**Hand-over note: rescue quadcopter drone**

The customer is a professional equipment brand that supplies mountain rescue, fire and police crews. It has its products made under contract and plans 20,000 aircraft a year. It wants a folding quadcopter with a stabilised thermal camera, to find missing people by day and night. This is a premium product: a failed search costs more than the aircraft, but the contract maker must build it without hand-fitting.

What the crews need:

- It hovers for 36 minutes without an accessory.
- Take-off mass is at most 4.5 kg, accessory included.
- Folded, with batteries and camera aboard, it fits a vehicle locker of 450 × 280 × 220 mm. It opens without tools, in gloves, in under a minute.
- It must refuse to start its rotors if it is not fully unfolded.
- The crew changes batteries between flights without the aircraft restarting or losing its position fix.
- The camera gives a thermal picture, a wide view, a zoomed view and the distance to the target. It looks from straight down to 30° above level, and 80° to either side, without the aircraft turning.
- It senses obstacles ahead, behind, to both sides, above and below.
- It flies in rain, to IP55, from -20 to +40 °C.

It must take the brand's existing searchlight and loudspeaker. These weigh up to 0.23 kg, sit on top, and are held by four 3 mm screws at the corners of a 62 mm square. They draw 5 V at 1.5 A through a USB-C plug.

Crews do no repairs beyond changing propeller blades. Everything else goes to the brand's depot, which wants to swap whole units with ordinary tools.

**Design reasoning**

## What 36 minutes asks for

I budget 3.77 kg for the aircraft and 0.23 kg for the accessory, 4.0 kg in all. Each rotor then lifts 4.0 × 9.81 / 4 = 9.8 N in hover. I size the structure for 2.5 times that, 24.5 N, to leave thrust for gusts and climbing.

With 406 mm propellers, the ideal hover power at 3.77 kg is about 200 W. Allowing for blade, motor and electronics losses, I plan on 440 W. Thirty-six minutes then takes 264 Wh, which sets the batteries.

## Layout inside the locker

| Choice | Taken | Rejected, and why |
|---|---|---|
| Propellers | 406 mm, two folding blades | 330 mm: power rises by about 406/330, to 540 W, and hover falls to 29 minutes |
| Camera | In a hollow under the nose | Under the belly: 153 mm of body plus 117 mm of camera and suspension is 270 mm, over the 220 mm limit |
| Energy | Two packs, each on its own main switch | One large pack: taking it out cuts the power |
| Arm heights | Front pair low, rear pair 90 mm higher | All level: the pins on one side stand about 130 mm apart and each arm is over 220 mm long, so folded arms would collide |

The front rotors sit above their arms, over legs that hold the radio antennas. The rear rotors hang below theirs, which leaves the satellite antennas a clear sky. Two feet under the packs complete the stance.

## Arms that fold past each other

Each arm is an 18 × 16 mm carbon tube, with the wires inside. At the mouth of its root the stress is 24.5 × 199 / 215 mm³ = 23 MPa, low for carbon fibre.

The hinge is a 5 mm stainless pin in two plastic bushes, whose seats in the root are 16 mm apart between their middles. Full thrust loads each with 24.5 × 227 / 16 = 350 N. Disc springs add friction, so that a folded arm stays put.

A sprung plunger locks the open arm. A 19° ramp on the root presses it down as the arm swings out, so opening needs no button. A Hall probe in each seat sees a magnet on the root, and the rotors start only when all four arms are home.

Where a front seat meets the body, the moment pulls on the screws with 24.5 × 220 / 12 = 450 N, shared by two. I don't leave that to a 2 mm nylon wall. A die-cast spar crosses the body behind each pair of seats and takes the threads.

## Rotors and blades

| Drive | Needed | Available |
|---|---|---|
| Rotor | about 0.2 N m in hover, 0.5 at full thrust | 0.25 rated, 0.5 peak |
| Camera pan | 0.046 N m | 0.08 |
| Camera roll | 0.018 N m | 0.05 |
| Camera tilt | 0.006 N m | 0.03 |

The rotors are driven directly, without gears. At 350 rpm per volt, 0.5 N m takes about 18 A of the motor's 20 A. That torque is an estimate with nothing to spare, so it must be measured on a thrust stand; if it proves higher, the motor must grow. At 2.5 times the hover thrust the rotors turn at 3,700 × √2.5 = 5,850 rpm, or 613 rad/s, and all four deliver 4 × 0.5 × 613 = 1,230 W. That is 55 A at 22.4 V before losses and over 60 A with them, more than two 30 A packs are rated for, so full thrust on all four is limited to bursts, whose length the cell maker must still confirm.

A blade carries 4.9 N in hover. At the hub's edge a 13 × 4 mm root would see 4.9 × 115 / 34 = 17 MPa, and 41 MPa at full thrust before rotation relieves it. Glass-filled nylon should bear about 35 MPa for many cycles, so the root is 6 mm thick, for 41 × (4/6)² = 18 MPa. The hub is only 4 mm thick, which keeps the blades close enough to the motor to fold past the other arms. At its middle, between the shaft and screw holes, it sees 12.3 × 138 / 37 = 46 MPa at full thrust. The holes' edges may double that, against about 140 MPa that A380 bears for many cycles. Further out, where the blade thins to 3.2 mm, I estimate 12.3 × 71 / 33 = 26 MPa. Rotation's pull adds to these stresses, most at the blade's pivot hole, where the sum is still to be done. Blades and hubs also need a fatigue test at full speed.

## Steadying the camera

Three hollow-shaft motors turn pan, roll and tilt. For pan I take the worst case: all 125 g of arm and fork at the arm's far edge, 65 mm behind the axis, and the aircraft leaning 35°. That asks 0.125 × 9.81 × 0.065 × sin 35° = 0.046 N m. Roll allows 0.36 kg to sit 5 mm off its axis, tilt 0.29 kg to sit 2 mm off.

Four hollow silicone dampers carry the unit at about 20 Hz. The rotors turn at 62 Hz in hover, so about 1 / (3.1² − 1) = 12% of their shake passes. Pins catch the camera if a damper tears.

## Dry bay, wet duct

The body's electronics sit in a sealed bay that breathes through a water-repellent mesh. Cooling air never enters it: a fan draws air through a separate duct, along a finned sink and out at both flanks. The processor lies on that sink. An aluminium spreader behind the drive board leads the motor bridges' heat to it.

## Pieces at 20,000 a year

This volume pays for moulds and dies.

| Pieces | Material | Process |
|---|---|---|
| Frame, legs, feet, skid, blades | PA6-GF30 | injection moulded |
| Hood, nose, belly cover, duct | PC-ABS, 1.2 to 1.6 mm walls | injection moulded |
| Pack cases and caps | PC-ABS V0 | injection moulded, welded |
| Lenses, beacons, antenna caps | PC | injection moulded |
| Spars, seats, roots, hubs, motor seats, pan arm, fork, camera case | aluminium A380 | die-cast, then drilled, reamed or tapped |
| Optics carrier, damper plate, hub plates, accessory frame | aluminium 5052 | stamped |
| Heat spreader | aluminium 1050 | stamped, bent |
| Heat sink | aluminium 6063 | extruded, sawn |
| Hinge pins, plungers | stainless 304 | cold-headed |
| Dampers, keys, port covers | silicone | moulded |
| Foam seals and pads | foam | mostly die-cut |

Mouldings and castings get draft. Cast bores that guide or turn are reamed afterwards. Motors, cells, tubes, bearings, optics, antennas and the fan are bought.

## Wires through moving joints

Three phase wires, the light's wires and an antenna lead run inside each tube. They wrap round the hinge knuckle, with rubber grips at both ends, so folding bends them only there. The camera's wires pass through the hollow motor shafts and covered channels.

## Building and repair

Spars, feet and drive board go into the frame first, then seats, arms, camera, electronics and covers. Propellers and packs come last. The hood comes off with five screws. The arms' power leads plug into the drive board, under the air duct, which is bonded to the frame. A blade comes off once the hub's top plate is unscrewed.

## Check against the brief

- **36 minutes' hover:** missed by my estimate; to be tested. 2 × 131.6 Wh / 440 W is 36 minutes with the packs emptied. My piece-by-piece weight estimate is nearer 4.0 kg than 3.77, which would cut it to about 33. The cells must store a tenth more (36 / 33 = 1.09) at the same size, weight and current, plus a landing reserve; such cells are still to be found.
- **4.5 kg:** likely but not shown, at 4.0 kg by budget and about 4.25 kg by that estimate. The pieces still missing add weight, so a complete aircraft must be weighed.
- **Locker:** met, at about 366 × 235 × 195 mm folded, against 450 × 280 × 220 mm.
- **Opening in gloves within a minute:** no tools needed; time to be tested.
- **No start unless unfolded:** partly missed. The four probes see whether the arms are open, but not whether each lock's plunger has risen. Folded blades aren't sensed either; they swing open as the rotors start. Each plunger needs its own probe and a magnet for it to see, whose places and wires are still to be worked out. The flight control makes the first spin slow and stops it if shaking or motor current shows a folded blade, which is to be tested. Even that spin is a start: unless the buyer allows it, the blades must be sensed at rest.
- **Battery change:** met. One pack keeps the bus live, and with it the positioning board. It could even carry hover at 4.25 kg, with 440 × (4.25 / 3.77)^1.5 / 22.4 = 24 A against its 30 A.
- **Camera functions:** met, with thermal, wide and zoom cameras and a laser rangefinder.
- **Down to 30° up:** met in travel, -135° to +60°. Blade tips may enter the corners of the wide picture. Looking up and well to one side, every camera sees through a front rotor; if trial pictures suffer, the front arms must move.
- **80° to either side:** partly missed. The pan turns 105°, but near level the front pods and arms block the line of sight beyond about 72°, and enter the wide picture sooner. Looking steeply down, it is clear. This comes of the low front arms and stays open. Would the buyer take 72° near level? If not, the front arms need a new layout.
- **Obstacles:** stereo cameras and rangers face all six ways; range to be tested.
- **IP55 and -20 to +40 °C:** IP55 is missed while an accessory is plugged in; the rest is to be tested. The packs have heaters. With an accessory plugged in, the port's cover is off, so the port needs a watertight USB-C socket sealed to the hood, as the existing plugs may not seal the opening. How it seals beside the cover's tether, and still lets the hood lift off, is to be worked out.
- **Accessory:** met in screw pitch, mass and power: the port's 12 V, 1 A branch covers its 7.5 W, which the port's board converts to 5 V. The screws are M3 in self-locking metal inserts, as worn plastic or a loosened screw could drop the accessory. How many changes the inserts stand is to be tested. The port lies inside the screw square, so the plug's room under the accessory must be checked on the buyer's drawings.
- **Depot repair:** partly missed. Packs, propellers and the processor unit come out with ordinary tools, but to change an arm or the drive board the depot must cut out the bonded air duct and fit a new one. The duct must be screwed forward, squeezing foam against the upright wall round its grille; its bosses and room for the screwdriver are still to be worked out. The camera's lead passes through a grooved grommet, pressed into the frame dry, as a glued one would have to be renewed with the camera.
- **Blade change by the crew:** partly missed. It takes one hexagon key, and spare blades come with new screws that have a dry locking patch, so nobody handles threadlocker outdoors. But the loose bushes, shims and spring washers make it awkward there; to be tested. Every blade, fitted or spare, must keep its bush, shim and washer captive, as the plate frees both blades. How is still to be worked out.
- **No hand-fitting:** not shown. An open arm's sleeve is drawn 0.15 mm from its stop, so the tolerances of lock and stop must be worked out.
- **Cost:** not costed.

Two more risks remain. Neighbouring front and rear propellers pass less than 20 mm apart, which must be checked at full thrust. And a quadcopter cannot fly on normally after losing a rotor. The flight control then lands it on three, which is to be tested: the intact opposite pair lifts 4.25 × 9.81 / 2 = 21 N each, within 24.5 N. That takes 0.5 × 21 / 24.5 = 0.43 N m, over the rated 0.25, so how long the motors bear the heat is to be worked out.

The model below still lacks the better cells, the plungers' probes, the watertight socket, the screwed duct and the captive blade parts. If the buyer refuses the slow first spin or the 72°, it also lacks blade sensing or a new layout of the front arms. All hold up its release.

design.py (build123d, millimetres) builds the pieces and their assembly, and ends with product, the parts list, where each made piece names the folder of its shop programs. Its other words: bodies: what moves as one, the first standing still; joins: how the copies of a body hold; joints: a tree, each at 0 in the pose drawn; stops: copies that meet at the end of a range; springs: their two ends; order: each copy with the way it comes from, and how far; show: about six seconds of the product at work; yearly: how many are made in a year; spec: the ratings, loads, sizes and flows of such a product; drives: what moves each axis; tools: tool points with their payload; balances: it walks, flies, swims or balances; harnesses: wires and cables with their ends, holds and runs, cut to length. Part 1 of 4:

FILE: design.py
"""Folding search and rescue quadcopter with a three-axis camera gimbal and two hot-swap batteries."""
import math
from collections import defaultdict
from functools import cache

from build123d import *


# ---- Stance. Body sizes are in the body's own axes: nose to -x, right side to +y.
NOSE_UP, BODY_LIFT = 5, 5
SIDES = (-1, 1)
DRAFT, CAST_DRAFT = 1, 1.5
SHUT_OFF = 3.5  # the lean of edges along which the halves of a mould shut on each other
PILOT, PASS = 1.8, 2.5  # pilot and clearance holes of the 2.2 tapping screws
GLUE_LINE, COVER_GAP, COVER = 0.05, 0.08, 1.5
GATE_FLAT = 0.4  # on the rim of a beacon, where it leaves room for the gate's vestige
PITCHES = {2: 0.4, 2.5: 0.45, 3: 0.5}
CLEARANCES = {2: 2.2, 2.5: 2.7, 3: 3.2}

# ---- Frame
HALF, WALL = 54, 2
CORNER, RIB_ROOT = WALL / 2, WALL / 4  # radii between walls, and at the roots of ribs
NOSE_X, TAIL_X = -154, 86
BELLY_Z, DECK_Z, CHIN_Z, RIM_Z = 37, 126.5, 142, 147
BAY_X, BAY_FLOOR, BAY_ROOF, BAY_UNDER, BAY_DRAFT = -18, 49.2, 123.4, 46, 0.5
BULKHEAD_X, BULKHEAD_LEAN, BULKHEAD_WALL = -21, 0.6, 2.1
PLAN = [(-180, -HALF), (48, -HALF, 30), (TAIL_X, -38, 9), (TAIL_X, 38, 9), (48, HALF, 30), (-180, HALF)]
FLANK = [(NOSE_X, 150), (NOSE_X, CHIN_Z), (-110, CHIN_Z, 28), (-96, 92, 60), (-95, BELLY_Z), (0, BELLY_Z), (7, BAY_UNDER), (58, BAY_UNDER),
         (58, 50.5), (38, 53, 3), (29, 74, 4), (46, 102, 5), (46, 123), (92, 123), (92, 150)]
NICHE_R, CHEEK_Y = 72.4, 50.6  # the hollow in which the gimbal swings
BAY_WINDOW = [(-22, 55, 4), (0, 52, 5), (17, 73, 5), (7, 97, 5)]
OUTLET_X, OUTLET_Z, OUTLET = -54, 135, (32, 7)
CHIN_SLOT = (24, 11, 5)  # for the gimbal's cable
VENT_Z, VENT = 108, (6, 12, 0.3)  # the sealed bay and its barometers breathe through the bulkhead: opening, diameter, thickness
GRILLE_Z, GRILLE_PITCH, GRILLE_SLOTS, GRILLE_SLOT = 108, 6, 7, (3.4, 26)
SIDE_PORT_AT, SIDE_PORT = (-33, 86), (16, 17)
LEASH, SIDE_LEASH, TOP_LEASH = 1.8, (-5, -11), (0, -7)  # the port covers' tethers: diameter, places
REST_AT, REST_HOLE = (-56, 88), 5
HOOD_SCREWS, TAIL_SCREW_Z = [(-82, 140), (-26, 136)], 141
TAB_TIP = 3.5  # the hood's tabs reach this far below their screws
FOOT_SCREWS, FIN_Y, FOOT_SEAT = [(25, 38), (46, 38)], 40, 2.2
SKID_X, SKID_SCREW = (-82, -70), (-77.5, 30)
BELLY_SCREWS, BELLY_BOSS_Z = [(x, s * 37) for x in (-61, -28) for s in SIDES], 31
LATCH_X, LATCH_Y, LATCH, LATCH_Z, LATCH_TRAVEL = 80.8, 15, (4, 7), 139.6, 3.2
LATCH_TAB, LATCH_TIP_Z, LATCH_PLAY, SPRING_BORE = 4, 121.5, 0.8, 4

# ---- Hood, nose and belly cover
SHELL, SEAL, FOAM = 1.6, 1.3, 2  # wall; the gap at a seam and its closed-cell foam, squeezed by about a third
HOOD_X, HOOD_Z, HOOD_DRAFT = NOSE_X + 0.15, RIM_Z + SEAL, 3
ROOF = [(-185, 173, 39, 165), (-130, 176, 38, 165), (-75, 177, 35, 163), (-20, 175.5, 30, 155), (35, 170, 27, 153), (90, 162.5, 30, 151)]  # x, crown, half the flat, eave
BEACON_X, BEACON_Z, KEY_X, KEY_Z, LIGHT = -51, 178, 14, 174, 18
SCOOP_AT, SCOOP = (-22, 23), (30, 7)
TOP_PORT_AT, TOP_PORT, TOP_PORT_Z = (-110, -19), (18, 9), 177
RAIL_X, RAIL, RAIL_Z = -118, 62, 179.5  # accessory frame: middle, screw pitch, underside
NOSE_DEPTH, NOSE_Z = 16, 158
NOSE_FACE = [(-47, 141, 9), (47, 141, 9), (55.5, 150, 9), (53.5, 168.5, 7), (38, 175, 20), (-38, 175, 20), (-53.5, 168.5, 7), (-55.5, 150, 9)]
NOSE_SCREW_Y, PILOT_CAMERA_Y, NOSE_RANGER_Y = 28.5, 14, -10
BELLY, BELLY_BOTTOM = (68, 102, 8, (-35, 0)), 24
SEAL_WIDTH, HOOD_SEAL, WIDE_SEAL, THICK_FOAM = 4, (165, 1.8, 1.8), 2, 3

# ---- Sensors and boards
EYE, SMALL_EYE, BIG_EYE, PANE = 12, 8, 17, 1  # window diameters, and their thickness
PANE_LAP = 1.2  # of a window on its ledge
RANGER_PITCH = 12
NOSE_BASE, TAIL_BASE, TOP_BASE, BELLY_BASE = 82, 50, 70, 68  # stereo baselines
SIDE_EYES, SIDE_RANGER_X, SIDE_Z, SIDE_BOARD_Y, SIDE_POSTS = (-141, -73), -107, 158.5, 42.5, (-120.5, -93.5)
TAIL_Z, TAIL_BOARD_X = 154, 74
TOP_EYE_X, TOP_RANGER_X, TOP_BOARD_Z, TOP_POSTS = 53, 47, 153, [(6, -15), (6, 15), (55, -20), (55, 20)]
BELLY_EYE_X, BELLY_LIGHT_X, BELLY_BOARD_Z, BELLY_POST_Y = -45, -26, 35, 19
MAIN_BOARD_Z, MAIN_POSTS = 149, [(x, s * y) for x, y in ((-133, 28), (-88, 28)) for s in SIDES]
DRIVE_BOARD, DRIVE_Z, DRIVE_POSTS, STANDOFF = (90, 78), 83, [(s * 12, z) for s in SIDES for z in (-28, 26)], 10
THIN_BOARD, BOARD = 1, 1.6
SINK, SINK_SCREWS, FAN_PITCH = (38, 98, 19), (16.5, 28), 24
SINK_BASE, SINK_CHANNEL, SINK_LEDGE, LEDGE_SCREW = 8, 3.1, (5.4, 3), (21.7, 38)
SPACER, CLINCH, SPREADER_HALF, SPREADER_NECK = 2, 5.4, 46.5, 27  # the drive board's heat spreader
GAP_PAD, FET_Y, BRIDGE_PADS = (20, 6, 2.5), 6.1, (7, -5.6)
PORT_RISE, PORT_POSTS, PORT_HEADER = 15, [(s * 12.5, 0) for s in SIDES], ((0, -7), (12, 2))  # the accessory port's board
FAN_SIZE, DUCT_WALL, DUCT_DRAFT, OUTLET_FOAM = 30, 1.2, 3, 4
DUCT_TOP = MAIN_BOARD_Z - SINK[2] - WIDE_SEAL

# ---- Batteries
PACK_X, PACK_Y, PACK_Z = -15, 25.4, 86.3
PACK, PACK_WALL, CASE_LENGTH, PACK_LENGTH = (47.4, 73.6), 1.4, 88, 108
CELL, CELL_X, MONITOR_X, SOCKET = (88, 6.9, 66), 12, 8, (34, 9)
FILM, MONITOR_RIBS = 0.3, (-27, -11, 11, 27)  # the heater's thickness, the heights of the ribs that carry the board
KEYWAY, KEY_PLAY, KEYWAY_CORNER = (4, 2.2, 74), 0.25, 0.6  # the groove under a pack: width at its mouth, depth, length
GAUGE_Z, GAUGE_X, GAUGE_FACE, GAUGE_KEY, GAUGE_POST_Y = 20, 104.5, 111.6, 10, 15  # the pack's own key, lit by four level lights

# ---- Arms. A seat's origin is on its hinge pin; +y is outward and +x the way the arm folds.
SWEEP, OFFSET = 31.5, 12  # the open arm's angle from +y, and its distance beside the pin
TUBE, TUBE_BORE, SLEEVE, TUBE_START, TUBE_SHORT = 18, 16, 21.4, 4, 13
SEAT_BASE, SEAT_HALF, JAW = 33, 14, 11.05
WIRE_X, WIRE_HOLE, BOLTS = 10, 9, [(x, z) for x in (-7.5, 7.5) for z in (-6, 6)]
CAP_SCREWS = [(-12.3, -23), (24.9, -23)]
PIN, PLUNGER_AT, PLUNGER, STEM, COLLAR, PRESS = 5, (-12, 10), 4, 3, 7, 5
CANT, TUBE_PIN, TUBE_PEG, TUBE_HOLES = 3, 2.5, 4, 9  # the rotors' lean about the tubes; a tube's holes at root and pod, and how far from its ends
PROBE, PROBE_Z, PROBE_OUT, MAGNET = (3, 20), 7.3, 9.4, (3, 1)  # the Hall probe that sees an open arm
ARMS = {"front": dict(at=(-78, 52.35, 52.5), yaw=0, lean=-DRAFT, tip=4.05, length=227, roll=CANT, fold=126),
        "rear": dict(at=(27.5, 58.5, 142), yaw=11.2, lean=2.9, tip=-3, length=219, roll=180 + CANT, fold=139)}
# The grips are slit along one side and drawn closed
GRIPS = {"Tube bung": (4.5, TUBE_BORE + 0.4, 5), "Spar sleeve": (4.8, 8, 6), "Gimbal sleeve": (2.2, 3.2, 5)}  # cable grips: bore, diameter, length
SEAT_GROMMET, ROOT_GROMMET, MOTOR_GROMMET = (7.6, WIRE_HOLE + 0.2, 13), (11, 12.1, 4), (7.5, 8.5, 2.5)
SPAR_GRIPS, SQUEEZE = {"front": (-63, 18, 47.6), "rear": (14.6, 28, 139.4)}, 0.1
SPAR_SCREWS, SPAR_WEB, SPAR_FOOT, INSERT = [(x, s * 41) for x in (-8, 49) for s in SIDES], 133, (14.4, 2.5), (4, 6)

# ---- Pods, motors and propellers. A pod's origin is on the tube's axis; +x is outward, +z toward the motor.
POD_R, POD_HIGH, POD_TAIL, EAR_HIGH = 18.6, 15, 29, 7
EARS = [(x, s * y) for x, y in ((-24, 13), (-7, 20.4)) for s in SIDES]
LAMP_X, LAMP_SHOULDER = 20, 24
LAMP = [(6.5, 0), (5.5, 10, 3), (-5.5, 10, 3), (-6.5, 0), (-5.5, -10, 3), (5.5, -10, 3)]
LEG, PAD, DRAIN, DRAIN_R, DRAIN_ANGLES = 66, 2, (1.3, 4.5), 13.4, (45, 135, 225, 315)
DRAIN_LIP_Z = 16.6  # inside a drain the wall ends in a flat land
WEEP, WEEP_R, WEEP_HIGH = (6, 3), 9, 3.2  # lets water out at a leg's floor, on its inboard side
COLLAR_Z, BASE_TOP, CAP_TOP, CAP_SCREW_R, CAP_SCREW_Z = 22, 31, 63, 21.5, 25.6
RADIO, HELIX = (2, 14, 40), (32, 26)  # antennas
MOTOR_D, MOTOR_HIGH, MOTOR_CIRCLE, SHAFT = 42, 32, 25, 5
HUB_HIGH, HUB_SCREW_Y, PIVOT, BUSH, BUSH_HIGH, PLATE = 4, 8.5, 17, 5, 6.8, 1.5
WASHER, SHIM, WAVE_SHEET = (5.2, 10), 0.2, 0.12  # the blades' friction stack
PLATE_WAIST, BUSH_PLAY, BUSH_BORE = 8, 0.1, 3.1
BLADE_ROOT, BLADE_FOLD, BLADE_STOWED, CONING = 6, 136, 93.5, 9
CHORD_STATIONS, FULLNESS = [0, 0.1, 0.3, 0.65, 1], [0, 0.7, 1, 0.65, 0]
EDGE_LAND, EDGE_DRAFT = 0.84, 3  # a blade's edges keep a land
SHANK = [(x, wide, BLADE_ROOT, 0, 0, BLADE_ROOT) for x, wide in ((12, 13), (18, 14.6), (24, 18.6))]  # flat, to fold over the hub; it flares beyond the hub's stop
BLADE = [*SHANK, (30, 23.6, 5.3, 3, -0.5, 4.2), (36, 28.8, 4, 12, -1.6, 2.1), (42, 33.2, 3.5, 19.5, -2.9, 1.2), (50, 37, 3.2, 21, -4), (65, 37.7, 3.1, 19, -4.2),
         (80, 35, 2.9, 16.5, -3.5), (115, 29, 2.4, 12.5, -2), (150, 22.5, 1.9, 10, -1), (174, 17, 1.5, 8.5, -1),
         (186, 10, 1.2, 8, -3)]  # from the pivot: chord, thickness, pitch angle, sweep, and near the shank the thickness of the edges

# ---- Gimbal. Its origin is where pan and roll axes cross; that of fork and camera lies on the tilt axis, which passes through the head's centre of mass.
GIMBAL_X, GIMBAL_Z, TILT_AHEAD = -149, 56, 5
GIMBAL_MOTORS = {"Pan": (35, 13.5, 26), "Roll": (30, 10, 22), "Tilt": (22, 12, 0)}  # diameter, height, screw circle
PAN_Z, ROLL_X, TILT_Y, FORK_Y = 63.5, 53.5, 33.5, 52
SPIGOT, SPIGOT_FLATS, SPIGOT_LENGTH, HOLLOW = 10, 8.6, 5, 6
DAMPERS, DAMPER_GAP, DAMPER_NECK, DAMPER_BORE = [(x, s * y) for x, y in ((4.5, 24), (52, 28)) for s in SIDES], 7.5, 8, 6
DAMPER_WAIST, DAMPER_WALL, DAMPER_RIM = 11.4, 1, 10.4
HEAD, HEAD_FRONT, HEAD_BACK, HEAD_WALL, HEAD_SEAT = (63, 58), 31, 33, 1.4, 16
HEAD_SCREWS = [(s * 26.8, t * 24.3) for s in SIDES for t in SIDES]
HEAD_PANEL, HEAD_FINS = (51, 22), range(-20, 21, 5)  # the raised panel round the upper windows; cooling fins above and below
ZOOM_AT, THERMAL_AT, WIDE_AT, LASER_AT, ZOOM_EYE, LASER_PANE = (13, -11), (-14.5, -12.5), (-16, 15), (10, 15), 22, (26, 18)
CAMERA_BOARD_X, CAMERA_POSTS = 20.8, [(-5, 21), (-1, -22)]
CARRIER_X, CARRIER, CARRIER_POSTS, MODULE_PLUG = 17, 2, [(s * 27, t * 15) for s in SIDES for t in SIDES], (3.6, 7.6)


# ---- Drawing aids
def slope(degrees):
    return math.tan(math.radians(degrees))


def polar(r, degrees):
    return r * math.cos(math.radians(degrees)), r * math.sin(math.radians(degrees))


def oblong(w, h, r=0, at=(0, 0)):
    return [(at[0] + a * w / 2, at[1] + b * h / 2, r) for a, b in ((-1, -1), (1, -1), (1, 1), (-1, 1))]


def outline(corners, inset=0, z=0):
    """A closed wire through corners (x, y, radius), moved inward by inset."""
    spots = [Vector(c[0], c[1], z) for c in corners]
    turn = math.copysign(1, sum(a.cross(b).Z for a, b in zip(spots, spots[1:] + spots[:1])))
    bends = []
    for k, corner in enumerate(corners):
        before, after = (spots[k] - spots[k - 1]).normalized(), (spots[(k + 1) % len(spots)] - spots[k]).normalized()
        tip = spots[k] + Vector(0, 0, turn).cross(before + after) * (inset / (1 + before.dot(after)))
        if len(corner) < 3 or not corner[2]:
            bends.append([tip])
            continue
        r = max(corner[2] - inset * math.copysign(1, turn * before.cross(after).Z), 0.3)
        half = math.acos(before.dot(after)) / 2
        bends.append([tip - before * r * math.tan(half), tip + (after - before).normalized() * (r / math.cos(half) - r), tip + after * r * math.tan(half)])
    edges = []
    for bend, following in zip(bends, bends[1:] + bends[:1]):
        edges += [Edge.make_three_point_arc(*bend)] if len(bend) == 3 else []
        edges.append(Edge.make_line(bend[-1], following[0]))
    return Wire(edges)


def side_face(low, high):
    """The plane, cone or ruled face between two like edges."""
    if low.geom_type == GeomType.LINE:
        return Face(Wire.make_polygon([low @ 0, low @ 1, high @ 1, high @ 0]))
    shift = high.arc_center - low.arc_center
    if math.hypot(shift.X, shift.Y) > 1e-6:
        return Face.make_surface_from_curves(low, high)
    axis = Axis(low.arc_center, (low @ 0 - low.arc_center).cross(low % 0))
    return Face.revolve(Edge.make_line(low @ 0, high @ 0), math.degrees(low.length / low.radius), axis)


def stack(corners, levels, plane=Plane.XY):
    """A ruled loft of one outline through levels (height, inset)."""
    rings = [outline(corners, inset, z) for z, inset in levels]
    sides = [side_face(*pair) for low, high in zip(rings, rings[1:]) for pair in zip(low.edges(), high.edges())]
    return Solid(Shell([Face(rings[0]), *sides, Face(rings[-1])])).moved(plane.location)


def slab(corners, start, end, draft=0, plane=Plane.XY, inset=0):
    """An outline extruded from start to end, narrowing by its draft."""
    if draft:
        return stack(corners, [(start, inset), (end, inset + abs(end - start) * slope(draft))], plane)
    return Solid.extrude(Face(outline(corners, inset, start)), (0, 0, end - start)).moved(plane.location)


def turned(profile, at=(0, 0, 0), along=(0, 0, 1)):
    """A profile of corners (radius, height, corner radius) revolved about an axis."""
    return Solid.revolve(Plane.XZ * Face(outline(profile)), 360, Axis.Z).moved(Plane(at, z_dir=along).location)


def peg(at, along, d, length, draft=0):
    plane = Plane(at, z_dir=along)
    return Solid.make_cone(d / 2, d / 2 - length * slope(draft), length, plane) if draft else Solid.make_cylinder(d / 2, length, plane)


def block(x, y, z):
    return Solid.make_box(*(abs(b - a) for a, b in (x, y, z)), Plane((min(x), min(y), min(z))))


def cut(*solids):
    add(list(solids), mode=Mode.SUBTRACT)


def sharp_corners(shape, inside=False):
    """The edges of a solid at which two faces meet in an outside corner, or in an inside one."""
    meeting = defaultdict(list)
    for face in shape.faces():
        for edge in face.edges():
            meeting[edge].append(face.normal_at(edge @ 0.5))
    return [edge for edge, normals in meeting.items() if normals[0].cross(normals[-1]).dot(edge % 0.5) * (-1 if inside else 1) > 0.3]


def rounded(shape, radius, where=lambda edge: True):
    """A solid with its outside corners rounded; taken from a moulding, it leaves round inside corners."""
    return shape.fillet(radius, list(filter(where, sharp_corners(shape))))


UP, DOWN, AFT, AHEAD = (0, 0, 1), (0, 0, -1), (1, 0, 0), (-1, 0, 0)


def drilled(at, along, d, depth, **more):
    """A hole that is drilled after casting."""
    return dict(at=[round(v, 3) for v in Vector(at)], along=[round(v, 5) for v in Vector(along)], d=d, depth=depth, **more)


def tapped(at, along, m, deep):
    return drilled(at, along, m - PITCHES[m], deep + 1, tap=m, tap_depth=deep)


def sunk(at, along, m, depth):
    return drilled(at, along, CLEARANCES[m], depth, countersink=round(2.24 * m + 0.1, 1))


def drill(holes):
    tools = []
    for hole in holes:
        r, shoulder = hole["d"] / 2, hole["depth"]
        wide, deep = hole.get("tap", hole.get("ream", 0)) / 2, hole.get("tap_depth", shoulder - 0.5)
        mouth = [(r, deep), (wide, deep), (wide, -1)] if wide else [(r, -1)]
        if "countersink" in hole:
            mouth = [(r, hole["countersink"] / 2 - r), (hole["countersink"] / 2, 0), (hole["countersink"] / 2, -1)]
        tools.append(turned([(0, -1), (0, shoulder + 0.6 * r), (r, shoulder), *mouth], hole["at"], hole["along"]))
    cut(*tools)


def window_seat(at, out, d, draft=0):
    """The rebate for a round window whose face lies at `at`, and the opening behind it; with draft, both widen away from the ledge."""
    seat, opening, lean = d / 2 + 0.1, d / 2 - PANE_LAP, slope(draft)
    return turned([(0, 3), (seat + (3 + PANE) * lean, 3), (seat, -PANE), (opening, -PANE), (opening + (9 - PANE) * lean, -9), (0, -9)], at, out)


def bezel(at, out, d, depth=5):
    return turned([(0, 0), (d / 2 + 1.3, 0), (d / 2 + 1.3 + depth * slope(8), -depth), (0, -depth)], at, out)


def spot(place, *point):
    return (place * Pos(*point)).position


def way(place, direction):
    return spot(place, *direction) - place.position


def facing(at, out, x=None):
    return Plane(at, x_dir=x, z_dir=out).location


def flank_y(z):
    return HALF - (RIM_Z - z) * slope(DRAFT)


def on_flank(side, x, z):
    """A place on the frame's side wall, with +z outward."""
    return facing((x, side * flank_y(z), z), (0, side, -slope(DRAFT)), (-side, 0, 0))


def hand_of(row, side):
    return side if row == "front" else -side


def mount(row, side):
    """The face that an arm's seat is bolted to: origin in the wire hole, +y outward."""
    arm = ARMS[row]
    x, y, z = arm["at"]
    return Pos(x, side * y, z) * Rot(0, 0, 90 - side * (90 + arm["yaw"])) * Rot(arm["lean"], 0, 0) * Rot(0, -hand_of(row, side) * arm["tip"], 0)


def seat_face(hand):
    return Pos(hand * WIRE_X, SEAT_HALF * slope(CAST_DRAFT) - SEAT_BASE, 0) * Rot(-CAST_DRAFT, 0, 0)


def along_arm(u, v, hand=1):
    """Seat coordinates of a point u along the open arm and v beside the pin."""
    c, s = polar(1, SWEEP)
    return -hand * (u * s + v * c), u * c - v * s


PLUG_SEAL, PLUG_SEAL_THICK = oblong(SOCKET[0] + 8, SOCKET[1] + 8, 3), 6  # it stays squeezed with the pack back against its latch
BELLY_PLAN, FOOT_PAD = oblong(*BELLY), oblong(18, 10, 2)
BULKHEAD = Pos(BULKHEAD_X, 0, BELLY_Z + WALL) * Rot(0, BULKHEAD_LEAN, 0) * facing((0, 0, DRIVE_Z - BELLY_Z - WALL), AHEAD, (0, -1, 0))
VENT_PLACE = BULKHEAD * facing((-PACK_Y, VENT_Z - DRIVE_Z, -BULKHEAD_WALL), DOWN)  # the right pack shelters it from jets and wind
HOOD_WINDOWS = [
    *[((x, s * (HALF + 0.6), SIDE_Z), (0, s, 0), EYE) for s in SIDES for x in SIDE_EYES],
    *[((SIDE_RANGER_X + k * RANGER_PITCH / 2, s * (HALF + 0.6), SIDE_Z), (0, s, 0), SMALL_EYE) for s in SIDES for k in SIDES],
    *[((TAIL_X + 0.8, s * y / 2, TAIL_Z), AFT, SMALL_EYE) for s in SIDES for y in (TAIL_BASE, RANGER_PITCH)],
    *[((TOP_EYE_X, s * TOP_BASE / 2, 166.6), UP, EYE) for s in SIDES],
    *[((TOP_RANGER_X, s * RANGER_PITCH / 2, 169.8), UP, SMALL_EYE) for s in SIDES]]
NOSE_FRONT = NOSE_X - NOSE_DEPTH
NOSE_WINDOWS = [
    *[((NOSE_FRONT - 3, s * NOSE_BASE / 2, NOSE_Z), AHEAD, EYE) for s in SIDES],
    *[((NOSE_FRONT - 3, NOSE_RANGER_Y, NOSE_Z + s * RANGER_PITCH / 2), AHEAD, SMALL_EYE) for s in SIDES],
    ((NOSE_FRONT - 5, PILOT_CAMERA_Y, NOSE_Z), AHEAD, BIG_EYE)]
BELLY_WINDOWS = [((BELLY_EYE_X, s * y / 2, BELLY_BOTTOM - 0.8), DOWN, d) for s in SIDES for y, d in ((BELLY_BASE, EYE), (RANGER_PITCH, SMALL_EYE))]
HEAD_WINDOWS = [((-HEAD_FRONT - out, *at), AHEAD, d) for at, d, out in ((ZOOM_AT, ZOOM_EYE, 1.8), (THERMAL_AT, BIG_EYE, 1.2), (WIDE_AT, EYE, 0.8))]


# ---- Body
def niche(more=0):
    return peg((GIMBAL_X, 0, BELLY_Z - 1), UP, 2 * (NICHE_R + more), CHIN_Z + more - BELLY_Z + 1, DRAFT)


@cache
def frame_room(grow=0):
    """The inside of the frame, open at the top."""
    lean = (DECK_Z - BELLY_Z - WALL) * slope(BULKHEAD_LEAN)
    section = [(-175, 180), (-175, CHIN_Z + WALL), (-98, CHIN_Z + WALL), (-93.5, 92), (-92.5, BELLY_Z + WALL), (BULKHEAD_X, BELLY_Z + WALL, 1),
               (BULKHEAD_X + lean, DECK_Z, 3), (95, DECK_Z), (95, 180)]
    with BuildPart() as room:
        add(stack(PLAN, [(z, HALF - flank_y(z) + WALL - grow) for z in (30, 175)]))
        add(slab(section, -70, 70, plane=Plane.XZ, inset=-grow), mode=Mode.INTERSECT)
        fillet([edge for edge in sharp_corners(room.part) if edge.center().Z < RIM_Z and edge.center().X > NOSE_X], CORNER)
        floor, top, far = BELLY_Z + WALL - grow, CHIN_Z + WALL - grow, NICHE_R + 3 * WALL
        low, high = (NICHE_R + WALL - grow - (z - BELLY_Z + 1) * slope(DRAFT) for z in (floor, top))
        cut(turned([(0, 0), (far, 0), (far, floor), (low, floor, CORNER), (high, top), (0, top)], (GIMBAL_X, 0, 0)).rotate(Axis((GIMBAL_X, 0, 0), UP), 180))  # the niche's wall
    return room.part


def battery_bay(grow=0):
    section = [(-49.8, BAY_FLOOR, 2), (49.8, BAY_FLOOR, 2), (51, BAY_ROOF, 2), (-51, BAY_ROOF, 2)]
    return slab(section, BAY_X - 3, 130, -BAY_DRAFT, Plane.YZ, -grow) - block((-70, 70), (-70, 70), (grow - BULKHEAD_WALL, 9)).moved(BULKHEAD)


def post(at, out, foot, thick):
    """An upright that carries a sensor board on its flat face at `at`."""
    plane = Plane((at[0], at[1], 0), x_dir=out)
    top = at[2] + 3.5
    with BuildPart() as upright:
        add(slab([(0, top), (-thick, top), (-thick - (top - foot + 1) * slope(0.6), foot - 1), (0, foot - 1)], -5, 5, plane=Plane.XZ).moved(plane.location))
        add(slab(oblong(20, 5.4), top, foot - 1, -0.6, plane), mode=Mode.INTERSECT)
    return upright.part


def grille_slots():
    return [slab(oblong(*GRILLE_SLOT, 1.5, ((k - GRILLE_SLOTS // 2) * GRILLE_PITCH, GRILLE_Z)), -84, -73, DRAFT, Plane.YZ) for k in range(GRILLE_SLOTS)]


def flank_holes(side):
    wall, out = (-side * (HALF + 2), -side * (HALF - 5.5), 2, Plane.XZ), (0, side, 0)
    return [slab(BAY_WINDOW, *wall), slab(oblong(*OUTLET, 2, (OUTLET_X, OUTLET_Z)), *wall),
            *[peg((x, side * (HALF - 4), z), out, d, 6) for (x, z), d in [(REST_AT, REST_HOLE), *[(at, PASS) for at in HOOD_SCREWS]]],
            *[peg(spot(mount("front", side), x, -2.5, z), out, d, 4) for (x, z), d in [((0, 0), WIRE_HOLE), *[(at, 3.4) for at in [*BOLTS, (0, PROBE_Z)]]]],
            *[peg((x, side * FIN_Y, z), (0, -side, 0), 2.4, 7) for x, z in FOOT_SCREWS],
            *[slab(oblong(*SIDE_PORT, 2, SIDE_PORT_AT), HALF + 1, HALF - 4, plane=Plane.XZ), peg(spot(on_flank(side, *SIDE_PORT_AT), *SIDE_LEASH, -2.5), out, LEASH, 4)] * (side < 0)]


def bulkhead_holes():
    return [*[slab(oblong(SOCKET[0] + 0.4, SOCKET[1] + 0.4, 1, (s * PACK_Y, PACK_Z)), BAY_X + 1, BULKHEAD_X - 1, DRAFT, Plane.YZ) for s in SIDES],
            *[peg(spot(BULKHEAD, x, y, 1), AFT, 3, 5) for x, y in DRIVE_POSTS], peg((TAIL_X + 1, 0, TAIL_SCREW_Z), AHEAD, PASS, 4),
            peg(spot(VENT_PLACE, 0, 0, 1), AHEAD, VENT[0], 4, DRAFT)]


def keyway(grow=0, start=-1, end=KEYWAY[2]):
    """The groove under a pack, in the pack's axes; the bay's key runs in it and stops a pack that is upside down."""
    wide, deep, _ = KEYWAY
    rings = [Plane.YZ * outline(oblong(wide - 2 * x * slope(0.55), 10, 0, (0, deep - PACK[1] / 2 - 5 - x * slope(0.55))), -grow, x) for x in (start, end + grow)]
    return Solid(Shell([*map(Face, rings), *[side_face(*pair) for pair in zip(rings[0].edges(), rings[1].edges())]]))


def latch_guide(side):
    return slab(oblong(LATCH[0] + 0.3, LATCH[1] + 0.3, 0, (LATCH_X, side * LATCH_Y)), BAY_ROOF, RIM_Z, -0.55)


def above_belly(edge):
    return edge.center().Z > BELLY_Z + 1


def make_frame():
    posts = [((x, s * SIDE_BOARD_Y, SIDE_Z), (0, s, 0), CHIN_Z + WALL, PILOT) for s in SIDES for x in SIDE_POSTS]
    posts += [((NOSE_X, s * NOSE_SCREW_Y, NOSE_Z), AHEAD, CHIN_Z + WALL, PASS) for s in SIDES]
    posts += [((TAIL_BOARD_X, s * LATCH_Y, TAIL_Z), AFT, DECK_Z, PILOT) for s in SIDES]
    bosses = [((x, y, MAIN_BOARD_Z), DOWN, 6, 8) for x, y in MAIN_POSTS]  # top, way to the root, height, depth of the hole
    bosses += [((x, y, TOP_BOARD_Z), DOWN, 27, 9) for x, y in TOP_POSTS]
    bosses += [((x, y, BELLY_BOSS_Z), UP, 7, 6.8) for x, y in BELLY_SCREWS] + [((BELLY_EYE_X, s * BELLY_POST_Y, BELLY_BOARD_Z), UP, 3, 5) for s in SIDES]
    with BuildPart() as frame:
        add(slab(PLAN, RIM_Z, 30, DRAFT))
        add(slab(FLANK, -70, 70, plane=Plane.XZ), mode=Mode.INTERSECT)
        cut(rounded(niche() & slab(oblong(400, 2 * CHEEK_Y), BELLY_Z, RIM_Z, 0.55), CORNER, above_belly))
        cut(frame_room(), rounded(battery_bay(), CORNER, lambda edge: edge.center().X < PACK_X))
        for plan, roof in ((oblong(17, 99, 7.5, (-10.3, 0)), BAY_FLOOR - WALL), (oblong(12, 99, 2, (6, 0)), BAY_UNDER)):  # coring under the bay
            cut(rounded(slab(plan, BELLY_Z, roof, DRAFT), CORNER, above_belly))
        # Battery rails, keys and stops
        add([rounded(keyway(-KEY_PLAY, -4, KEYWAY[2] - 2), KEYWAY_CORNER - KEY_PLAY, lambda edge: edge.center().X > 0).moved(Pos(PACK_X, s * PACK_Y, PACK_Z))
             & block((-30, 70), (-50, 50), (BAY_FLOOR - 1.5, 60)) for s in SIDES])
        for z, rise in ((BAY_FLOOR - 1.5, 6), (BAY_ROOF + 1.5, -6)):
            add(slab(oblong(2.8, 7, 0, (0, z + rise * 0.45)), BAY_X - 1, 56, 0.55, Plane.YZ))
        add([peg((PACK_X, s * 40, z), AHEAD, 3.5, 4, -3) for s in SIDES for z in (60, 112)])
        # Posts, bosses, ledges for the air duct, latch guides and the fins for the feet
        add([post(at, out, foot, 5.5 if d == PILOT else 3.6) for at, out, foot, d in posts])
        add([peg(at, root, 4.6, high, -0.6) for at, root, high, _ in bosses])
        for x, y in SPAR_SCREWS:  # each boss of the rear spar is tied to the side wall
            add([peg((x, y, SPAR_WEB), DOWN, 2 * INSERT[0], 7, -DRAFT), slab(oblong(4, 12, 0, (x, y + math.copysign(8, y))), DECK_Z + 1.2, DECK_Z - 0.5, -DRAFT) & frame_room(1)])
            cut(peg((x, y, SPAR_WEB), DOWN, INSERT[0], INSERT[1] + 1))
        for s in SIDES:
            add(slab(oblong(1.2, 6, 0, (OUTLET_X + 6, s * 50)), DUCT_TOP - DUCT_WALL, BELLY_Z + 1, -0.55) & frame_room(1))
            add(slab(oblong(LATCH[0] + 4, LATCH[1] + 4, 1, (LATCH_X, s * LATCH_Y)), RIM_Z, DECK_Z - 1, -0.6))
            add([slab(oblong(5.8, 4, 1, (x, s * (FIN_Y - 4))), z - 3, BAY_UNDER + 1, -DRAFT) for x, z in FOOT_SCREWS])
            add(slab([(17, BAY_UNDER + 1), (20, 33, 3), (51, 33, 3), (54, BAY_UNDER + 1)], -s * FIN_Y, -s * (FIN_Y - 5), plane=Plane.XZ)
                - slab(oblong(200, 2 * FIN_Y - 8), 32, 50, DRAFT))
        fillet([edge for edge in sharp_corners(frame.part, inside=True) if edge.length > 60], RIB_ROOT)  # along rails, keys and ledges
        cut(*[peg(at, root, PILOT, deep) for at, root, _, deep in bosses], *[peg(at, -Vector(out), d, 7) for at, out, _, d in posts])
        for s in SIDES:
            cut(*flank_holes(s), latch_guide(s), slab([(12, DECK_Z), (42.5, DECK_Z), (43, 150), (11.5, 150)], -s * 48, -s * 60, plane=Plane.XZ))
            cut(slab(oblong(8, LATCH[1] + 0.8, 0, (TAIL_X, s * LATCH_Y)), LATCH_Z, 150, -DRAFT))
        cut(*grille_slots(), *bulkhead_holes(),
            *[peg((GIMBAL_X + x, y, CHIN_Z - 1), UP, DAMPER_NECK, 4) for x, y in DAMPERS],
            slab(oblong(*CHIN_SLOT, (NOSE_X, 0)), CHIN_Z - 1, RIM_Z),
            *[peg((SKID_SCREW[0], s * SKID_SCREW[1], BELLY_Z - 1), UP, 3.4, 4) for s in SIDES],
            slab(oblong(9, 16, 2, (BELLY_EYE_X, 0)), BELLY_Z - 1, BELLY_Z + 3))
    return frame.part


def under_roof(drop):
    sections = []
    for x, crown, flat, eave in ROOF:
        half = [(62, 130), (62, eave), (flat, crown - 1.2, 14)]
        sections.append(Plane.YZ * outline([*half, (0, crown, 300), *[(-c[0], *c[1:]) for c in half[::-1]]], drop, x))
    return Solid.make_loft(sections)


@cache
def hood_body(inset=0):
    low = HOOD_Z - bool(inset)
    with BuildPart() as hood:
        add(slab(PLAN, low, 185, HOOD_DRAFT, inset=inset))
        add(under_roof(inset), mode=Mode.INTERSECT)
        eaves = [e for e in hood.edges() if e.bounding_box().min.Z > HOOD_Z + 1 and e.bounding_box().max.X > -170
                 and sum(f.bounding_box().min.Z < HOOD_Z + 1 for f in hood.faces() if e in f.edges()) == 1]
        fillet(eaves, 3 - inset)
    return hood.part


def hood_screws():
    """They pass through the frame's wall into tabs that hang from the hood; +y is upward."""
    sides = [facing((x, s * flank_y(z + 2), z), (0, s, 0), (-s, 0, 0)) for s in SIDES for x, z in HOOD_SCREWS]
    return sides + [facing((TAIL_X - HALF + flank_y(TAIL_SCREW_Z + 2), 0, TAIL_SCREW_Z), AFT, (0, 1, 0))]


RAIL_SCREWS = [(RAIL_X + a * RAIL / 2, b * RAIL / 2) for a in SIDES for b in SIDES]
SCOOPS = [oblong(*SCOOP, 3, (SCOOP_AT[0], s * SCOOP_AT[1])) for s in SIDES]


def hood_pockets(wall):
    """What hangs into the hood under the two scoops and the accessory frame's screws."""
    return [*[slab(c, 180, 172 - wall, 10, inset=-wall - 1) for c in SCOOPS], *[peg((x, y, 177), DOWN, 4.8 + 2 * wall, 5.6 + wall, DRAFT) for x, y in RAIL_SCREWS]]


def spar_notch():
    front, back, low, top = 11.9, 42.6, 140, REAR_SPAR_TOP + 1.5
    lean = (top - low) * slope(SHUT_OFF)
    return slab([(front - lean, low), (back + lean, low), (back, top, 0.5), (front, top, 0.5)], -80, 80, plane=Plane.XZ)


def make_hood():
    with BuildPart() as hood:
        add(hood_body())
        add([bezel(at, out, d, 8 if out == UP else 1.8) for at, out, d in HOOD_WINDOWS])
        add([bezel((BEACON_X, 0, BEACON_Z), UP, LIGHT), bezel((KEY_X, 0, KEY_Z), UP, LIGHT), *[peg((x, y, RAIL_Z), DOWN, 2 * INSERT[0], 6, -5) for x, y in RAIL_SCREWS],
             slab(flap(TOP_PORT), TOP_PORT_Z, 172, -10, inset=-0.5).moved(Pos(*TOP_PORT_AT))])
        cut(hood_body(SHELL).cut(*hood_pockets(SHELL)))
        cut(block((-200, HOOD_X), (-70, 70), (130, 200)), *[slab(c, 180, 172, 10, inset=-1) for c in SCOOPS], spar_notch())
        # Screw tabs and the latch springs' seats
        tab, web = (slab(oblong(4.4, deep, 0, (0, deep / 2 - 6.65)), TAB_TIP, -45, -0.55, Plane.XZ) for deep in (4.5, 7.5))
        seats = [slab(oblong(10, 7, 3, (LATCH_X + 1.5, s * LATCH_Y)), HOOD_Z, 170, -0.55) for s in SIDES]
        below = block((-200, 200), (-70, 70), (120, HOOD_Z))
        within = hood_body(SHELL / 2) + below
        add([rib & within for rib in [*[tab.moved(place) + (web.moved(place) - below) for place in hood_screws()], *seats]])
        cut(*[peg(place.position, way(place, DOWN), PILOT, 8) for place in hood_screws()])
        for s in SIDES:
            deep, mouth = LATCH_Z + LATCH_TAB + LATCH_SPRING["fitted_length"] - HOOD_Z, (LATCH_X, s * LATCH_Y, HOOD_Z)
            cut(peg(mouth, UP, SPRING_BORE + 0.2, deep, DRAFT), peg(mouth, UP, 1.5, deep + 5.5, DRAFT))
        cut(*[window_seat(*window) for window in HOOD_WINDOWS], window_seat((BEACON_X, 0, BEACON_Z), UP, LIGHT), window_seat((KEY_X, 0, KEY_Z), UP, LIGHT),
            slab(oblong(*TOP_PORT, 2, TOP_PORT_AT), 170, 180), peg(spot(Pos(*TOP_PORT_AT), *TOP_LEASH, 170), UP, LEASH, 10),
            *[peg((x, y, RAIL_Z), DOWN, INSERT[0], INSERT[1] + 1) for x, y in RAIL_SCREWS])
    return hood.part


def nose_body(inset=0):
    start = NOSE_X - SEAL + bool(inset)
    front = NOSE_FRONT + inset
    with BuildPart() as nose:
        add(stack(NOSE_FACE, [(start, inset), (NOSE_FRONT + 7, 0.8 + inset), (front + 2.2 - inset / 2, 2.6 + inset * 0.9), (front, 5.5 + inset / 2)], Plane.YZ))
        for y, out, r in ((-NOSE_BASE / 2, 3, 9.5), (NOSE_BASE / 2, 3, 9.5), (PILOT_CAMERA_Y, 5, 13.5)):
            add(turned([(0, -1.4 * inset), (r - inset, -1.4 * inset, 2.2 - inset), (r + 2 - inset, -out - 10), (0, -out - 10)], (NOSE_FRONT - out, y, NOSE_Z), AHEAD))
        add(stack(oblong(14, 26, 6.9, (NOSE_RANGER_Y, NOSE_Z)), [(NOSE_FRONT + 10, inset - 2.4), (front - 2.2 + 0.4 * inset, inset), (front - 3 + 0.4 * inset, inset + 0.8)], Plane.YZ))
    return nose.part


def make_nose():
    with BuildPart() as nose:
        add(nose_body())
        cut(nose_body(SHELL))
        for s in SIDES:
            at = (NOSE_X - THIN_BOARD, s * NOSE_SCREW_Y, NOSE_Z)
            add(peg(at, AHEAD, 4.4, NOSE_DEPTH - 1.8, -0.6))
            cut(peg(at, AHEAD, PILOT, 10))
        cut(*[window_seat(*window) for window in NOSE_WINDOWS])
    return nose.part


def belly_body(inset=0):
    return stack(BELLY_PLAN, [(BELLY_Z - WIDE_SEAL + bool(inset), inset), (30, 0.6 + inset), (BELLY_BOTTOM + inset, 5 + inset * 0.4)])


def make_belly_cover():
    light = ((BELLY_LIGHT_X, 0, BELLY_BOTTOM - 0.8), DOWN, LIGHT)
    with BuildPart() as cover:
        add([belly_body(), *[bezel(*window, 1.5) for window in [*BELLY_WINDOWS, light]]])
        room = rounded(belly_body(SHELL), 2, lambda edge: edge.center().Z < BELLY_BOSS_Z)
        bosses = [peg((x, y, BELLY_BOSS_Z), DOWN, 7.4, 6, -DRAFT) for x, y in BELLY_SCREWS]
        cut(rounded(room.cut(*bosses), SHELL / 2, lambda edge: edge.center().Z < BELLY_BOSS_Z))
        cut(*[peg((x, y, BELLY_BOSS_Z - SHELL), DOWN, 4.8, 7, -DRAFT) for x, y in BELLY_SCREWS])
        cut(*[peg((x, y, BELLY_BOSS_Z), DOWN, PASS, 3) for x, y in BELLY_SCREWS], *[window_seat(*window) for window in [*BELLY_WINDOWS, light]])
    return cover.part


def make_belly_seal():
    with BuildPart() as seal:
        add(slab(BELLY_PLAN, 0, THICK_FOAM))
        cut(slab(BELLY_PLAN, 0, THICK_FOAM, inset=SEAL_WIDTH))
    return seal.part


def make_hood_seal():
    with BuildPart() as seal:
        Box(*HOOD_SEAL)
    return seal.part


def both_sides(half):
    """A plan's corners on the right, then their mirror images."""
    return [*half, *[(x, -y, r) for x, y, r in half[::-1]]]


def gasket(name):
    corners, openings, thick = GASKETS[name]
    with BuildPart() as seal:
        with BuildSketch():
            add(Face(outline(corners)))
            for opening in openings:
                add(Face(outline(opening)), mode=Mode.SUBTRACT)
        extrude(amount=thick)
    return seal.part


DUCT_NOTCH = (-36.5, SPREADER_NECK - 1)  # lets the duct's flange and seal pass the heat spreader
GASKETS = {  # outline, openings, thickness
    "Nose seal": ([(-HALF, 141, 2), (HALF, 141, 2), *NOSE_FACE[2:]], [oblong(NOSE_BASE + 13, 23, 4, (0, NOSE_Z))], FOAM),
    "Tail seal": (both_sides([(TAIL_X, 38, 9), (48, HALF, 20), (43.2, HALF, 0), (43.2, HALF - 3, 0), (47.4, HALF - 3, 15), (TAIL_X - 3, 36, 6), (TAIL_X - 3, LATCH_Y + 5.5, 0),
                              (LATCH_X - 4.6, LATCH_Y + 5.5, 1), (LATCH_X - 4.6, LATCH_Y - 5.5, 1), (TAIL_X - WALL, LATCH_Y - 5.5, 0)]),
                  [oblong(SPRING_BORE, SPRING_BORE, 1.9, (LATCH_X, s * LATCH_Y)) for s in SIDES], FOAM),
    "Duct seal": (both_sides([(-76.3, 5, 0), (-77.7, 15, 0), (-80.2, 24, 0), (-74.5, 24, 1), (-74.5, 47.8, 0), (DUCT_NOTCH[0], 47.8, 0), (*DUCT_NOTCH, 0), (-34.5, DUCT_NOTCH[1] - 2, 0)]),
                  [oblong(FAN_SIZE, FAN_SIZE, 2.5, (OUTLET_X, 0)), *[oblong(OUTLET[0] - 2, 25, 1, (OUTLET_X - 1, s * 31.5)) for s in SIDES]], THICK_FOAM),
    "Outlet seal": (oblong(41, 18, 1, (0, 9)), [oblong(OUTLET[0], 9, 1, (0, 8.5))], OUTLET_FOAM),
    "Cell pad": (oblong(70, 12, 2), [], 4), "Side pad": (oblong(60, 50, 2), [], 2.5), "End pad": (oblong(17, 12, 1), [], THICK_FOAM)}


def make_nose_seal():
    return gasket("Nose seal")


def make_tail_seal():
    return gasket("Tail seal")


def make_duct_seal():
    return gasket("Duct seal")


def make_outlet_seal():
    return gasket("Outlet seal")


def make_spar_seal():  # a rubber collar where the rear spar leaves the body
    low, top = DECK_Z - 0.25, REAR_SPAR_TOP + 1.75
    with BuildPart() as seal:
        add(slab([(11.75, low), (42.75, low), (43.2, RIM_Z), (43.05, top, 0.7), (11.45, top, 0.7), (11.3, RIM_Z)], -1.3, 1.3))
        cut(slab([(13.1, low + 1.85), (41.5, low + 1.85), (41.1, top - 1.85), (13.5, top - 1.85)], -2, 2))
    return seal.part


def duct_body(inset=0):
    """From the grille up to the fan; its floor drains forward."""
    with BuildPart() as duct:
        add(slab(both_sides([(-90, 23, 0), (-72, 23, 8), (-58, 17.5, 8), (-36.5, 17.5, 4)]), DUCT_TOP, 90, DUCT_DRAFT, inset=inset))
        add(slab([(-99, 93.8), (-75, 93.8, 3), (-53, 112.5, 8), (-30, 113.5), (-30, 140), (-99, 140)], -30, 30, plane=Plane.XZ, inset=inset), mode=Mode.INTERSECT)
        fillet([edge for edge in sharp_corners(duct.part) if edge.center().X > -85 and edge.center().Z < DUCT_TOP - 1], 1.5 * DUCT_WALL - inset)
    return duct.part


def make_air_duct():  # its flange closes the heat sink's fins from below
    flange = both_sides([(-74, 50.5, 1), (DUCT_NOTCH[0], 50.5, 1), (*DUCT_NOTCH, 1), (-35, DUCT_NOTCH[1] - 1.5, 1)])
    with BuildPart() as duct:
        add([duct_body(), slab(flange, DUCT_TOP, DUCT_TOP - DUCT_WALL)])
        fillet([edge for edge in sharp_corners(duct.part, inside=True) if edge.bounding_box().size.Z < 0.1], DUCT_WALL / 2)
        cut(duct_body(DUCT_WALL), niche(WALL + GLUE_LINE))
    return duct.part


def chin_plug(lip=0):
    deep, half, r = CHIN_SLOT[0] / 2 + lip, CHIN_SLOT[1] / 2 + lip, CHIN_SLOT[2] + lip
    return [(0, -half, 0), (deep, -half, r), (deep, half, r), (0, half, 0)]


def make_chin_grommet():
    with BuildPart() as grommet:
        add([slab(chin_plug(0.03), 0, WALL), slab(chin_plug(1.5), -1.2, 0), slab(chin_plug(1.5), WALL, 2 * WALL)])  # its groove grips the chin
        with Locations((GIMBAL_X - NOSE_X, 0)):
            Hole(GRIPS["Gimbal sleeve"][0] / 2)
    return grommet.part


def beyond_mount(row, side, inward=0):
    return block((-60, 60), (-inward, 60), (-60, 60)).moved(mount(row, side))


def spar_holes(row):
    holes = []
    for s in SIDES:
        face = mount(row, s) * Pos(0, -WALL * (row == "front"), 0)
        inward = way(face, (0, -1, 0))
        holes += [tapped(spot(face, x, 0, z), inward, 3, 7 if row == "front" else 8.5 + 2 * (z > 0)) for x, z in BOLTS] + [drilled(face.position, inward, WIRE_HOLE, 10 if row == "front" else 11)]
        holes += [drilled(spot(face, 0, 0, PROBE_Z), inward, PROBE[0] + 0.1, 11)]
        holes += [tapped((SKID_SCREW[0], s * SKID_SCREW[1], BELLY_Z + WALL), UP, 3, 7)] * (row == "front")
    return holes


FRONT_SPAR = [(-90, -60), (-65.5, -60), (-65.5, -38, 20), (-58, 0, 60), (-65.5, 38, 20), (-65.5, 60), (-90, 60), (-90, 46.5), (-77.5, 26, 40),
              (-72.5, 0, 60), (-77.5, -26, 40), (-90, -46.5)]
SPAR_TOP, SPAR_LIP, REAR_SPAR_TOP, REAR_SPAR_LIP = 65, 50.5, 152, 142.5
REAR_SPAR = oblong(28.6, 140, 0, (27.3, 0))
SPAR_WELL = [(15.8, -51.4, 1.5), (38.8, -49.4, 1.5), (38.8, 49.4, 1.5), (15.8, 51.4, 1.5)]


def grip_notches(row):
    x, y, z = SPAR_GRIPS[row]
    r = (GRIPS["Spar sleeve"][1] - SQUEEZE) / 2
    notch = [(-r + 0.07, -r, r - 0.1), (r - 0.07, -r, r - 0.1), (r + 0.14, 2 * r), (-r - 0.14, 2 * r)]
    return [slab(notch, -3.6, 3.6, plane=Plane.YZ).moved(Pos(x, s * y, z)) for s in SIDES]

def make_front_spar(machined=True):  # carries the front arms' bending across the body
    floor = BELLY_Z + WALL
    with BuildPart() as spar:
        add(slab(FRONT_SPAR, floor, SPAR_TOP, DRAFT))
        cut(*[beyond_mount("front", s, WALL) for s in SIDES])
        sole = spar.faces().sort_by(Axis.Z)[0].edges().sort_by(Axis.Y)
        chamfer([sole[0], sole[-1]], CORNER)  # clears the frame's round corners
        cut(slab(FRONT_SPAR, floor + 2, SPAR_TOP + 1, -CAST_DRAFT, inset=2.8) & slab(oblong(300, 89), floor, SPAR_TOP + 1, -CAST_DRAFT))
        cut(slab([(-26, SPAR_LIP, 5), (26, SPAR_LIP, 5), (45, SPAR_TOP + 1), (-45, SPAR_TOP + 1)], -69.5, -50, plane=Plane.YZ), *grip_notches("front"))
        add([peg((SKID_SCREW[0], s * SKID_SCREW[1], floor), UP, 6.4, 6, 2) for s in SIDES])
        if machined:
            drill(spar_holes("front"))
    return spar.part


def spar_foot(x, y, inset=0):
    """The plan of a foot that reaches fore or aft from the rear spar to one of its screws."""
    wide, root = SPAR_FOOT[0] - 2 * inset, 20 if x < 20 else 34
    tip = x + math.copysign(wide / 2, x - root)
    return [(root, y - wide / 2), (tip, y - wide / 2, wide / 2 - 0.2), (tip, y + wide / 2, wide / 2 - 0.2), (root, y + wide / 2)]


def make_rear_spar(machined=True):  # carries the rear arms' bending across the body, and their pitching moment into four feet
    low, top, sole = DECK_Z + 1.5, REAR_SPAR_TOP, SPAR_WEB + SPAR_FOOT[1]
    with BuildPart() as spar:
        add(slab(REAR_SPAR, low, top, DRAFT))
        cut(*[beyond_mount("rear", s) for s in SIDES])
        add([slab(spar_foot(x, y), low, sole, CAST_DRAFT) for x, y in SPAR_SCREWS])
        for x, y in SPAR_SCREWS[:2]:  # gussets on the long feet
            add(slab(oblong(40, 2.4, 0, (x + 10, y)), sole - 1, top, CAST_DRAFT) & slab([(x + 4, sole - 1), (15, sole - 1), (15, sole + 8), (x + 4, sole + 0.8)], -60, 60, plane=Plane.XZ))
        cut(slab(SPAR_WELL, SPAR_WEB + 2, top + 1, -CAST_DRAFT), slab(SPAR_WELL, SPAR_WEB, low - 1, -3))
        cut(*[slab(spar_foot(x, y, 2.4), SPAR_WEB, low - 1, -3) for x, y in SPAR_SCREWS])
        cut(slab([(-38, REAR_SPAR_LIP, 5), (38, REAR_SPAR_LIP, 5), (50, top + 1), (-50, top + 1)], 0, 60, plane=Plane.YZ), *grip_notches("rear"))
        if machined:
            drill(rear_spar_holes())
    return spar.part


def rear_spar_holes():
    return spar_holes("rear") + [drilled((x, y, SPAR_WEB + SPAR_FOOT[1]), DOWN, 3.4, 4.5) for x, y in SPAR_SCREWS]


def sole_z(x):
    """Height of the floor, in body axes."""
    return x * slope(NOSE_UP) - BODY_LIFT / math.cos(math.radians(NOSE_UP))


FOOT = [(8, BAY_UNDER), (2, BELLY_Z + 1, 1), (12, 31, 4), (36, sole_z(36) + PAD, 3), (59, sole_z(59) + PAD, 3), (54, 32, 6), (58, BAY_UNDER)]
FOOT_POCKET = [(x, z, max([*r, WALL + 1.5 * CORNER])) for x, z, *r in FOOT]
FOOT_BOSS = [(0, 0), (4.6, 0), (4.8, 10.2, 0.8), (5.7, 10.2), (5.7, 11), (0, 11)]


def make_right_foot():
    with BuildPart() as foot:
        add(stack(FOOT, [(-FIN_Y, 0), (-51, 0.25), (-52.2, 1.2)], Plane.XZ))
        cut(rounded(slab(FOOT_POCKET, -FIN_Y, -50.2, DRAFT, Plane.XZ, WALL), CORNER, lambda edge: edge.center().Y > FIN_Y + 1))
        add([turned(FOOT_BOSS, (x, FIN_Y, z), (0, 1, 0)) for x, z in FOOT_SCREWS])
        cut(*[peg((x, FIN_Y + FOOT_SEAT, z), (0, 1, 0), 6, 11, -DRAFT) for x, z in FOOT_SCREWS])
        cut(*[peg((x, FIN_Y, z), (0, 1, 0), 3.2, 4) for x, z in FOOT_SCREWS])
    return foot.part


def mirrored(shape, about):
    with BuildPart() as other:
        add(shape)
        mirror(about=about, mode=Mode.REPLACE)
    return other.part


def make_left_foot():
    return mirrored(make_right_foot(), Plane.XZ)


def make_foot_pad():
    with BuildPart() as pad:
        add(slab(FOOT_PAD, 0, PAD))
    return pad.part


def skid_pockets():
    corners = ((44, 34.5), (44.5, 19.5), (50.2, 2.2), (45.5, 2.2), (39, 21.5), (37.5, 34.5))
    return [slab([(s * y, z, 0.8) for y, z in corners], SKID_X[1], SKID_X[0] + WALL, DRAFT, Plane.YZ) for s in SIDES]


def make_skid():
    front, back = SKID_X
    half = [(46, BELLY_Z), (46.5, 20, 10), (53, 0, 1.5), (44, 0, 1.5), (37, 21, 10), (35, BELLY_Z - 3, 3)]
    with BuildPart() as skid:
        add(slab([(46, BELLY_Z + 2), *half[1:], *[(-c[0], *c[1:]) for c in half[:0:-1]], (-46, BELLY_Z + 2)], back, front, DRAFT, Plane.YZ))
        add([slab(oblong(88, 3.6, 0, (0, 6)), back, back - 4, 2, Plane.YZ), slab(oblong(3.6, 30, 0, (0, 20.5)), back, back - 4, 2, Plane.YZ)])
        cut(block((-100, 0), (-60, 60), (BELLY_Z, 50)))
        cut(*skid_pockets())
        cut(*[peg((SKID_SCREW[0], s * SKID_SCREW[1], BELLY_Z), DOWN, 3.4, 3.6) for s in SIDES])
    return skid.part


def make_accessory_frame():
    with BuildPart() as frame:
        with BuildSketch():
            add(Face(outline(RAIL_OUTLINE)))
            add(Face(outline(RAIL_OPENING)), mode=Mode.SUBTRACT)
            with GridLocations(RAIL, RAIL, 2, 2):
                Circle(1.6, mode=Mode.SUBTRACT)
        extrude(amount=PLATE)
    return frame.part


RAIL_OUTLINE = oblong(RAIL + 9, RAIL + 9, 4.5)
RAIL_OPENING = [(x, y, 2) for x, y in ((31, -23), (31, 23), (23, 31), (-23, 31), (-31, 23), (-31, -23), (-23, -31), (23, -31))]


def flap(opening):
    return oblong(opening[0] + 5, opening[1] + 7, 2.5, (0, -1))


def under_nail_tab(opening):
    return block((-5, 5), (opening[1] / 2 + 2.4, opening[1] / 2 + 7), (0, 0.8))


def port_cover(opening, wall, leash):
    r, end = LEASH / 2, -wall - 7
    with BuildPart() as cover:
        add(slab(oblong(7, 5, 1.5, (0, opening[1] / 2 + 2.5)), 0.8, 1.8))  # a nail lifts it here
        add(stack(flap(opening), [(0, 0), (1.2, 0.1), (1.8, 0.7)]))
        add(stack(oblong(*opening, 2), [(0, -0.25), (-wall, -0.2), (-wall - 0.3, -0.6), (-wall - 1.5, 0.2)]))  # a bead snaps behind the wall
        add(turned([(0, 0), (r, 0), (r, end + 2), (r + 0.45, end + 2), (r + 0.45, end + 1.5), (0.6, end), (0, end)], (*leash, 0)))  # the barbed tether
        cut(slab(oblong(*opening, 2), 0, -wall - 1.5, -2, inset=1.5))
    return cover.part


def make_side_port_cover():
    return port_cover(SIDE_PORT, WALL, SIDE_LEASH)


def make_top_port_cover():
    return port_cover(TOP_PORT, 2.8, TOP_LEASH)


def make_blade_rest():
    with BuildPart() as rest:
        add(stack(oblong(14, 9, 3), [(0, 0), (4.5, 0.5), (6, 1.8)]))
        add(turned([(0, 0), (REST_HOLE / 2, 0), (REST_HOLE / 2, -WALL), (3.1, -WALL), (3.1, -WALL - 0.5), (2, -WALL - 2), (0, -WALL - 2)]))
    return rest.part


def make_power_key():
    stem = KEY_Z - TOP_BOARD_Z - BOARD - 2.5
    with BuildPart() as key:
        add(turned([(0, 1.2), (7, 1, 1), (7.6, 0), (9, 0), (9, -PANE), (8, -PANE), (8, -3.2), (8.4, -3.2), (8.4, -3.7), (7.4, -4.6), (6.6, -4.6), (6.4, -0.4), (2.4, -0.4), (1.8, -stem), (0, -stem)]))
    return key.part


def beacon(pipe):
    with BuildPart() as lens:
        add(turned([(0, 7), (5.5, 7, 4.8), (7, 0.4), (9, 0.2), (9, -PANE), (5.4, -PANE), (4, 4.8, 0.6), (1.9, 4.8, 0.6), (1.5, -pipe), (0, -pipe)]))
        cut(block((LIGHT / 2 - GATE_FLAT, LIGHT), (-5, 5), (-2, 2)))
    return lens.part


def make_top_beacon():
    return beacon(BEACON_Z - MAIN_BOARD_Z - BOARD - 3)


def make_belly_beacon():
    return beacon(7.5)


def make_heat_sink(machined=True):
    with BuildPart() as sink:
        add(slab(sink_section(), -SINK[1] / 2, SINK[1] / 2, plane=Plane.XZ))
        if machined:
            drill(sink_holes())
    return sink.part


def sink_section():
    half, high = SINK[0] / 2, SINK[2]
    root, floor, tip = high - SINK_BASE, high - SINK_CHANNEL, half + SINK_LEDGE[0]
    rail, fins = [(13.5, floor), (14, floor + 0.5), (14, high), (half, high)], [(half - 1.5, root), (half - 1.7, 0), (half - 2.9, 0), (half - 3, root)]
    for middle, thick in ((FAN_PITCH / 2, 4.4), (6.4, 1.3), (2.1, 1.3)):
        fins += [(middle + thick / 2 + 0.2, root), (middle + thick / 2, 0), (middle - thick / 2, 0), (middle - thick / 2 - 0.2, root)]
    ledge = [(half, root + SINK_LEDGE[1]), (tip, root + SINK_LEDGE[1]), (tip, root)]
    return rail + ledge + fins + [(-x, z) for x, z in [*rail, (half, root), *fins][::-1]]


def sink_holes():
    return ([tapped((a * SINK_SCREWS[0], b * SINK_SCREWS[1], SINK[2]), DOWN, 2.5, 5) for a in SIDES for b in SIDES]
            + [tapped((a * FAN_PITCH / 2, b * FAN_PITCH / 2, 0), UP, 2.5, 7) for a in SIDES for b in SIDES]
            + [drilled((LEDGE_SCREW[0], s * LEDGE_SCREW[1], SINK[2] - SINK_BASE + SINK_LEDGE[1]), DOWN, 3, 4) for s in SIDES])
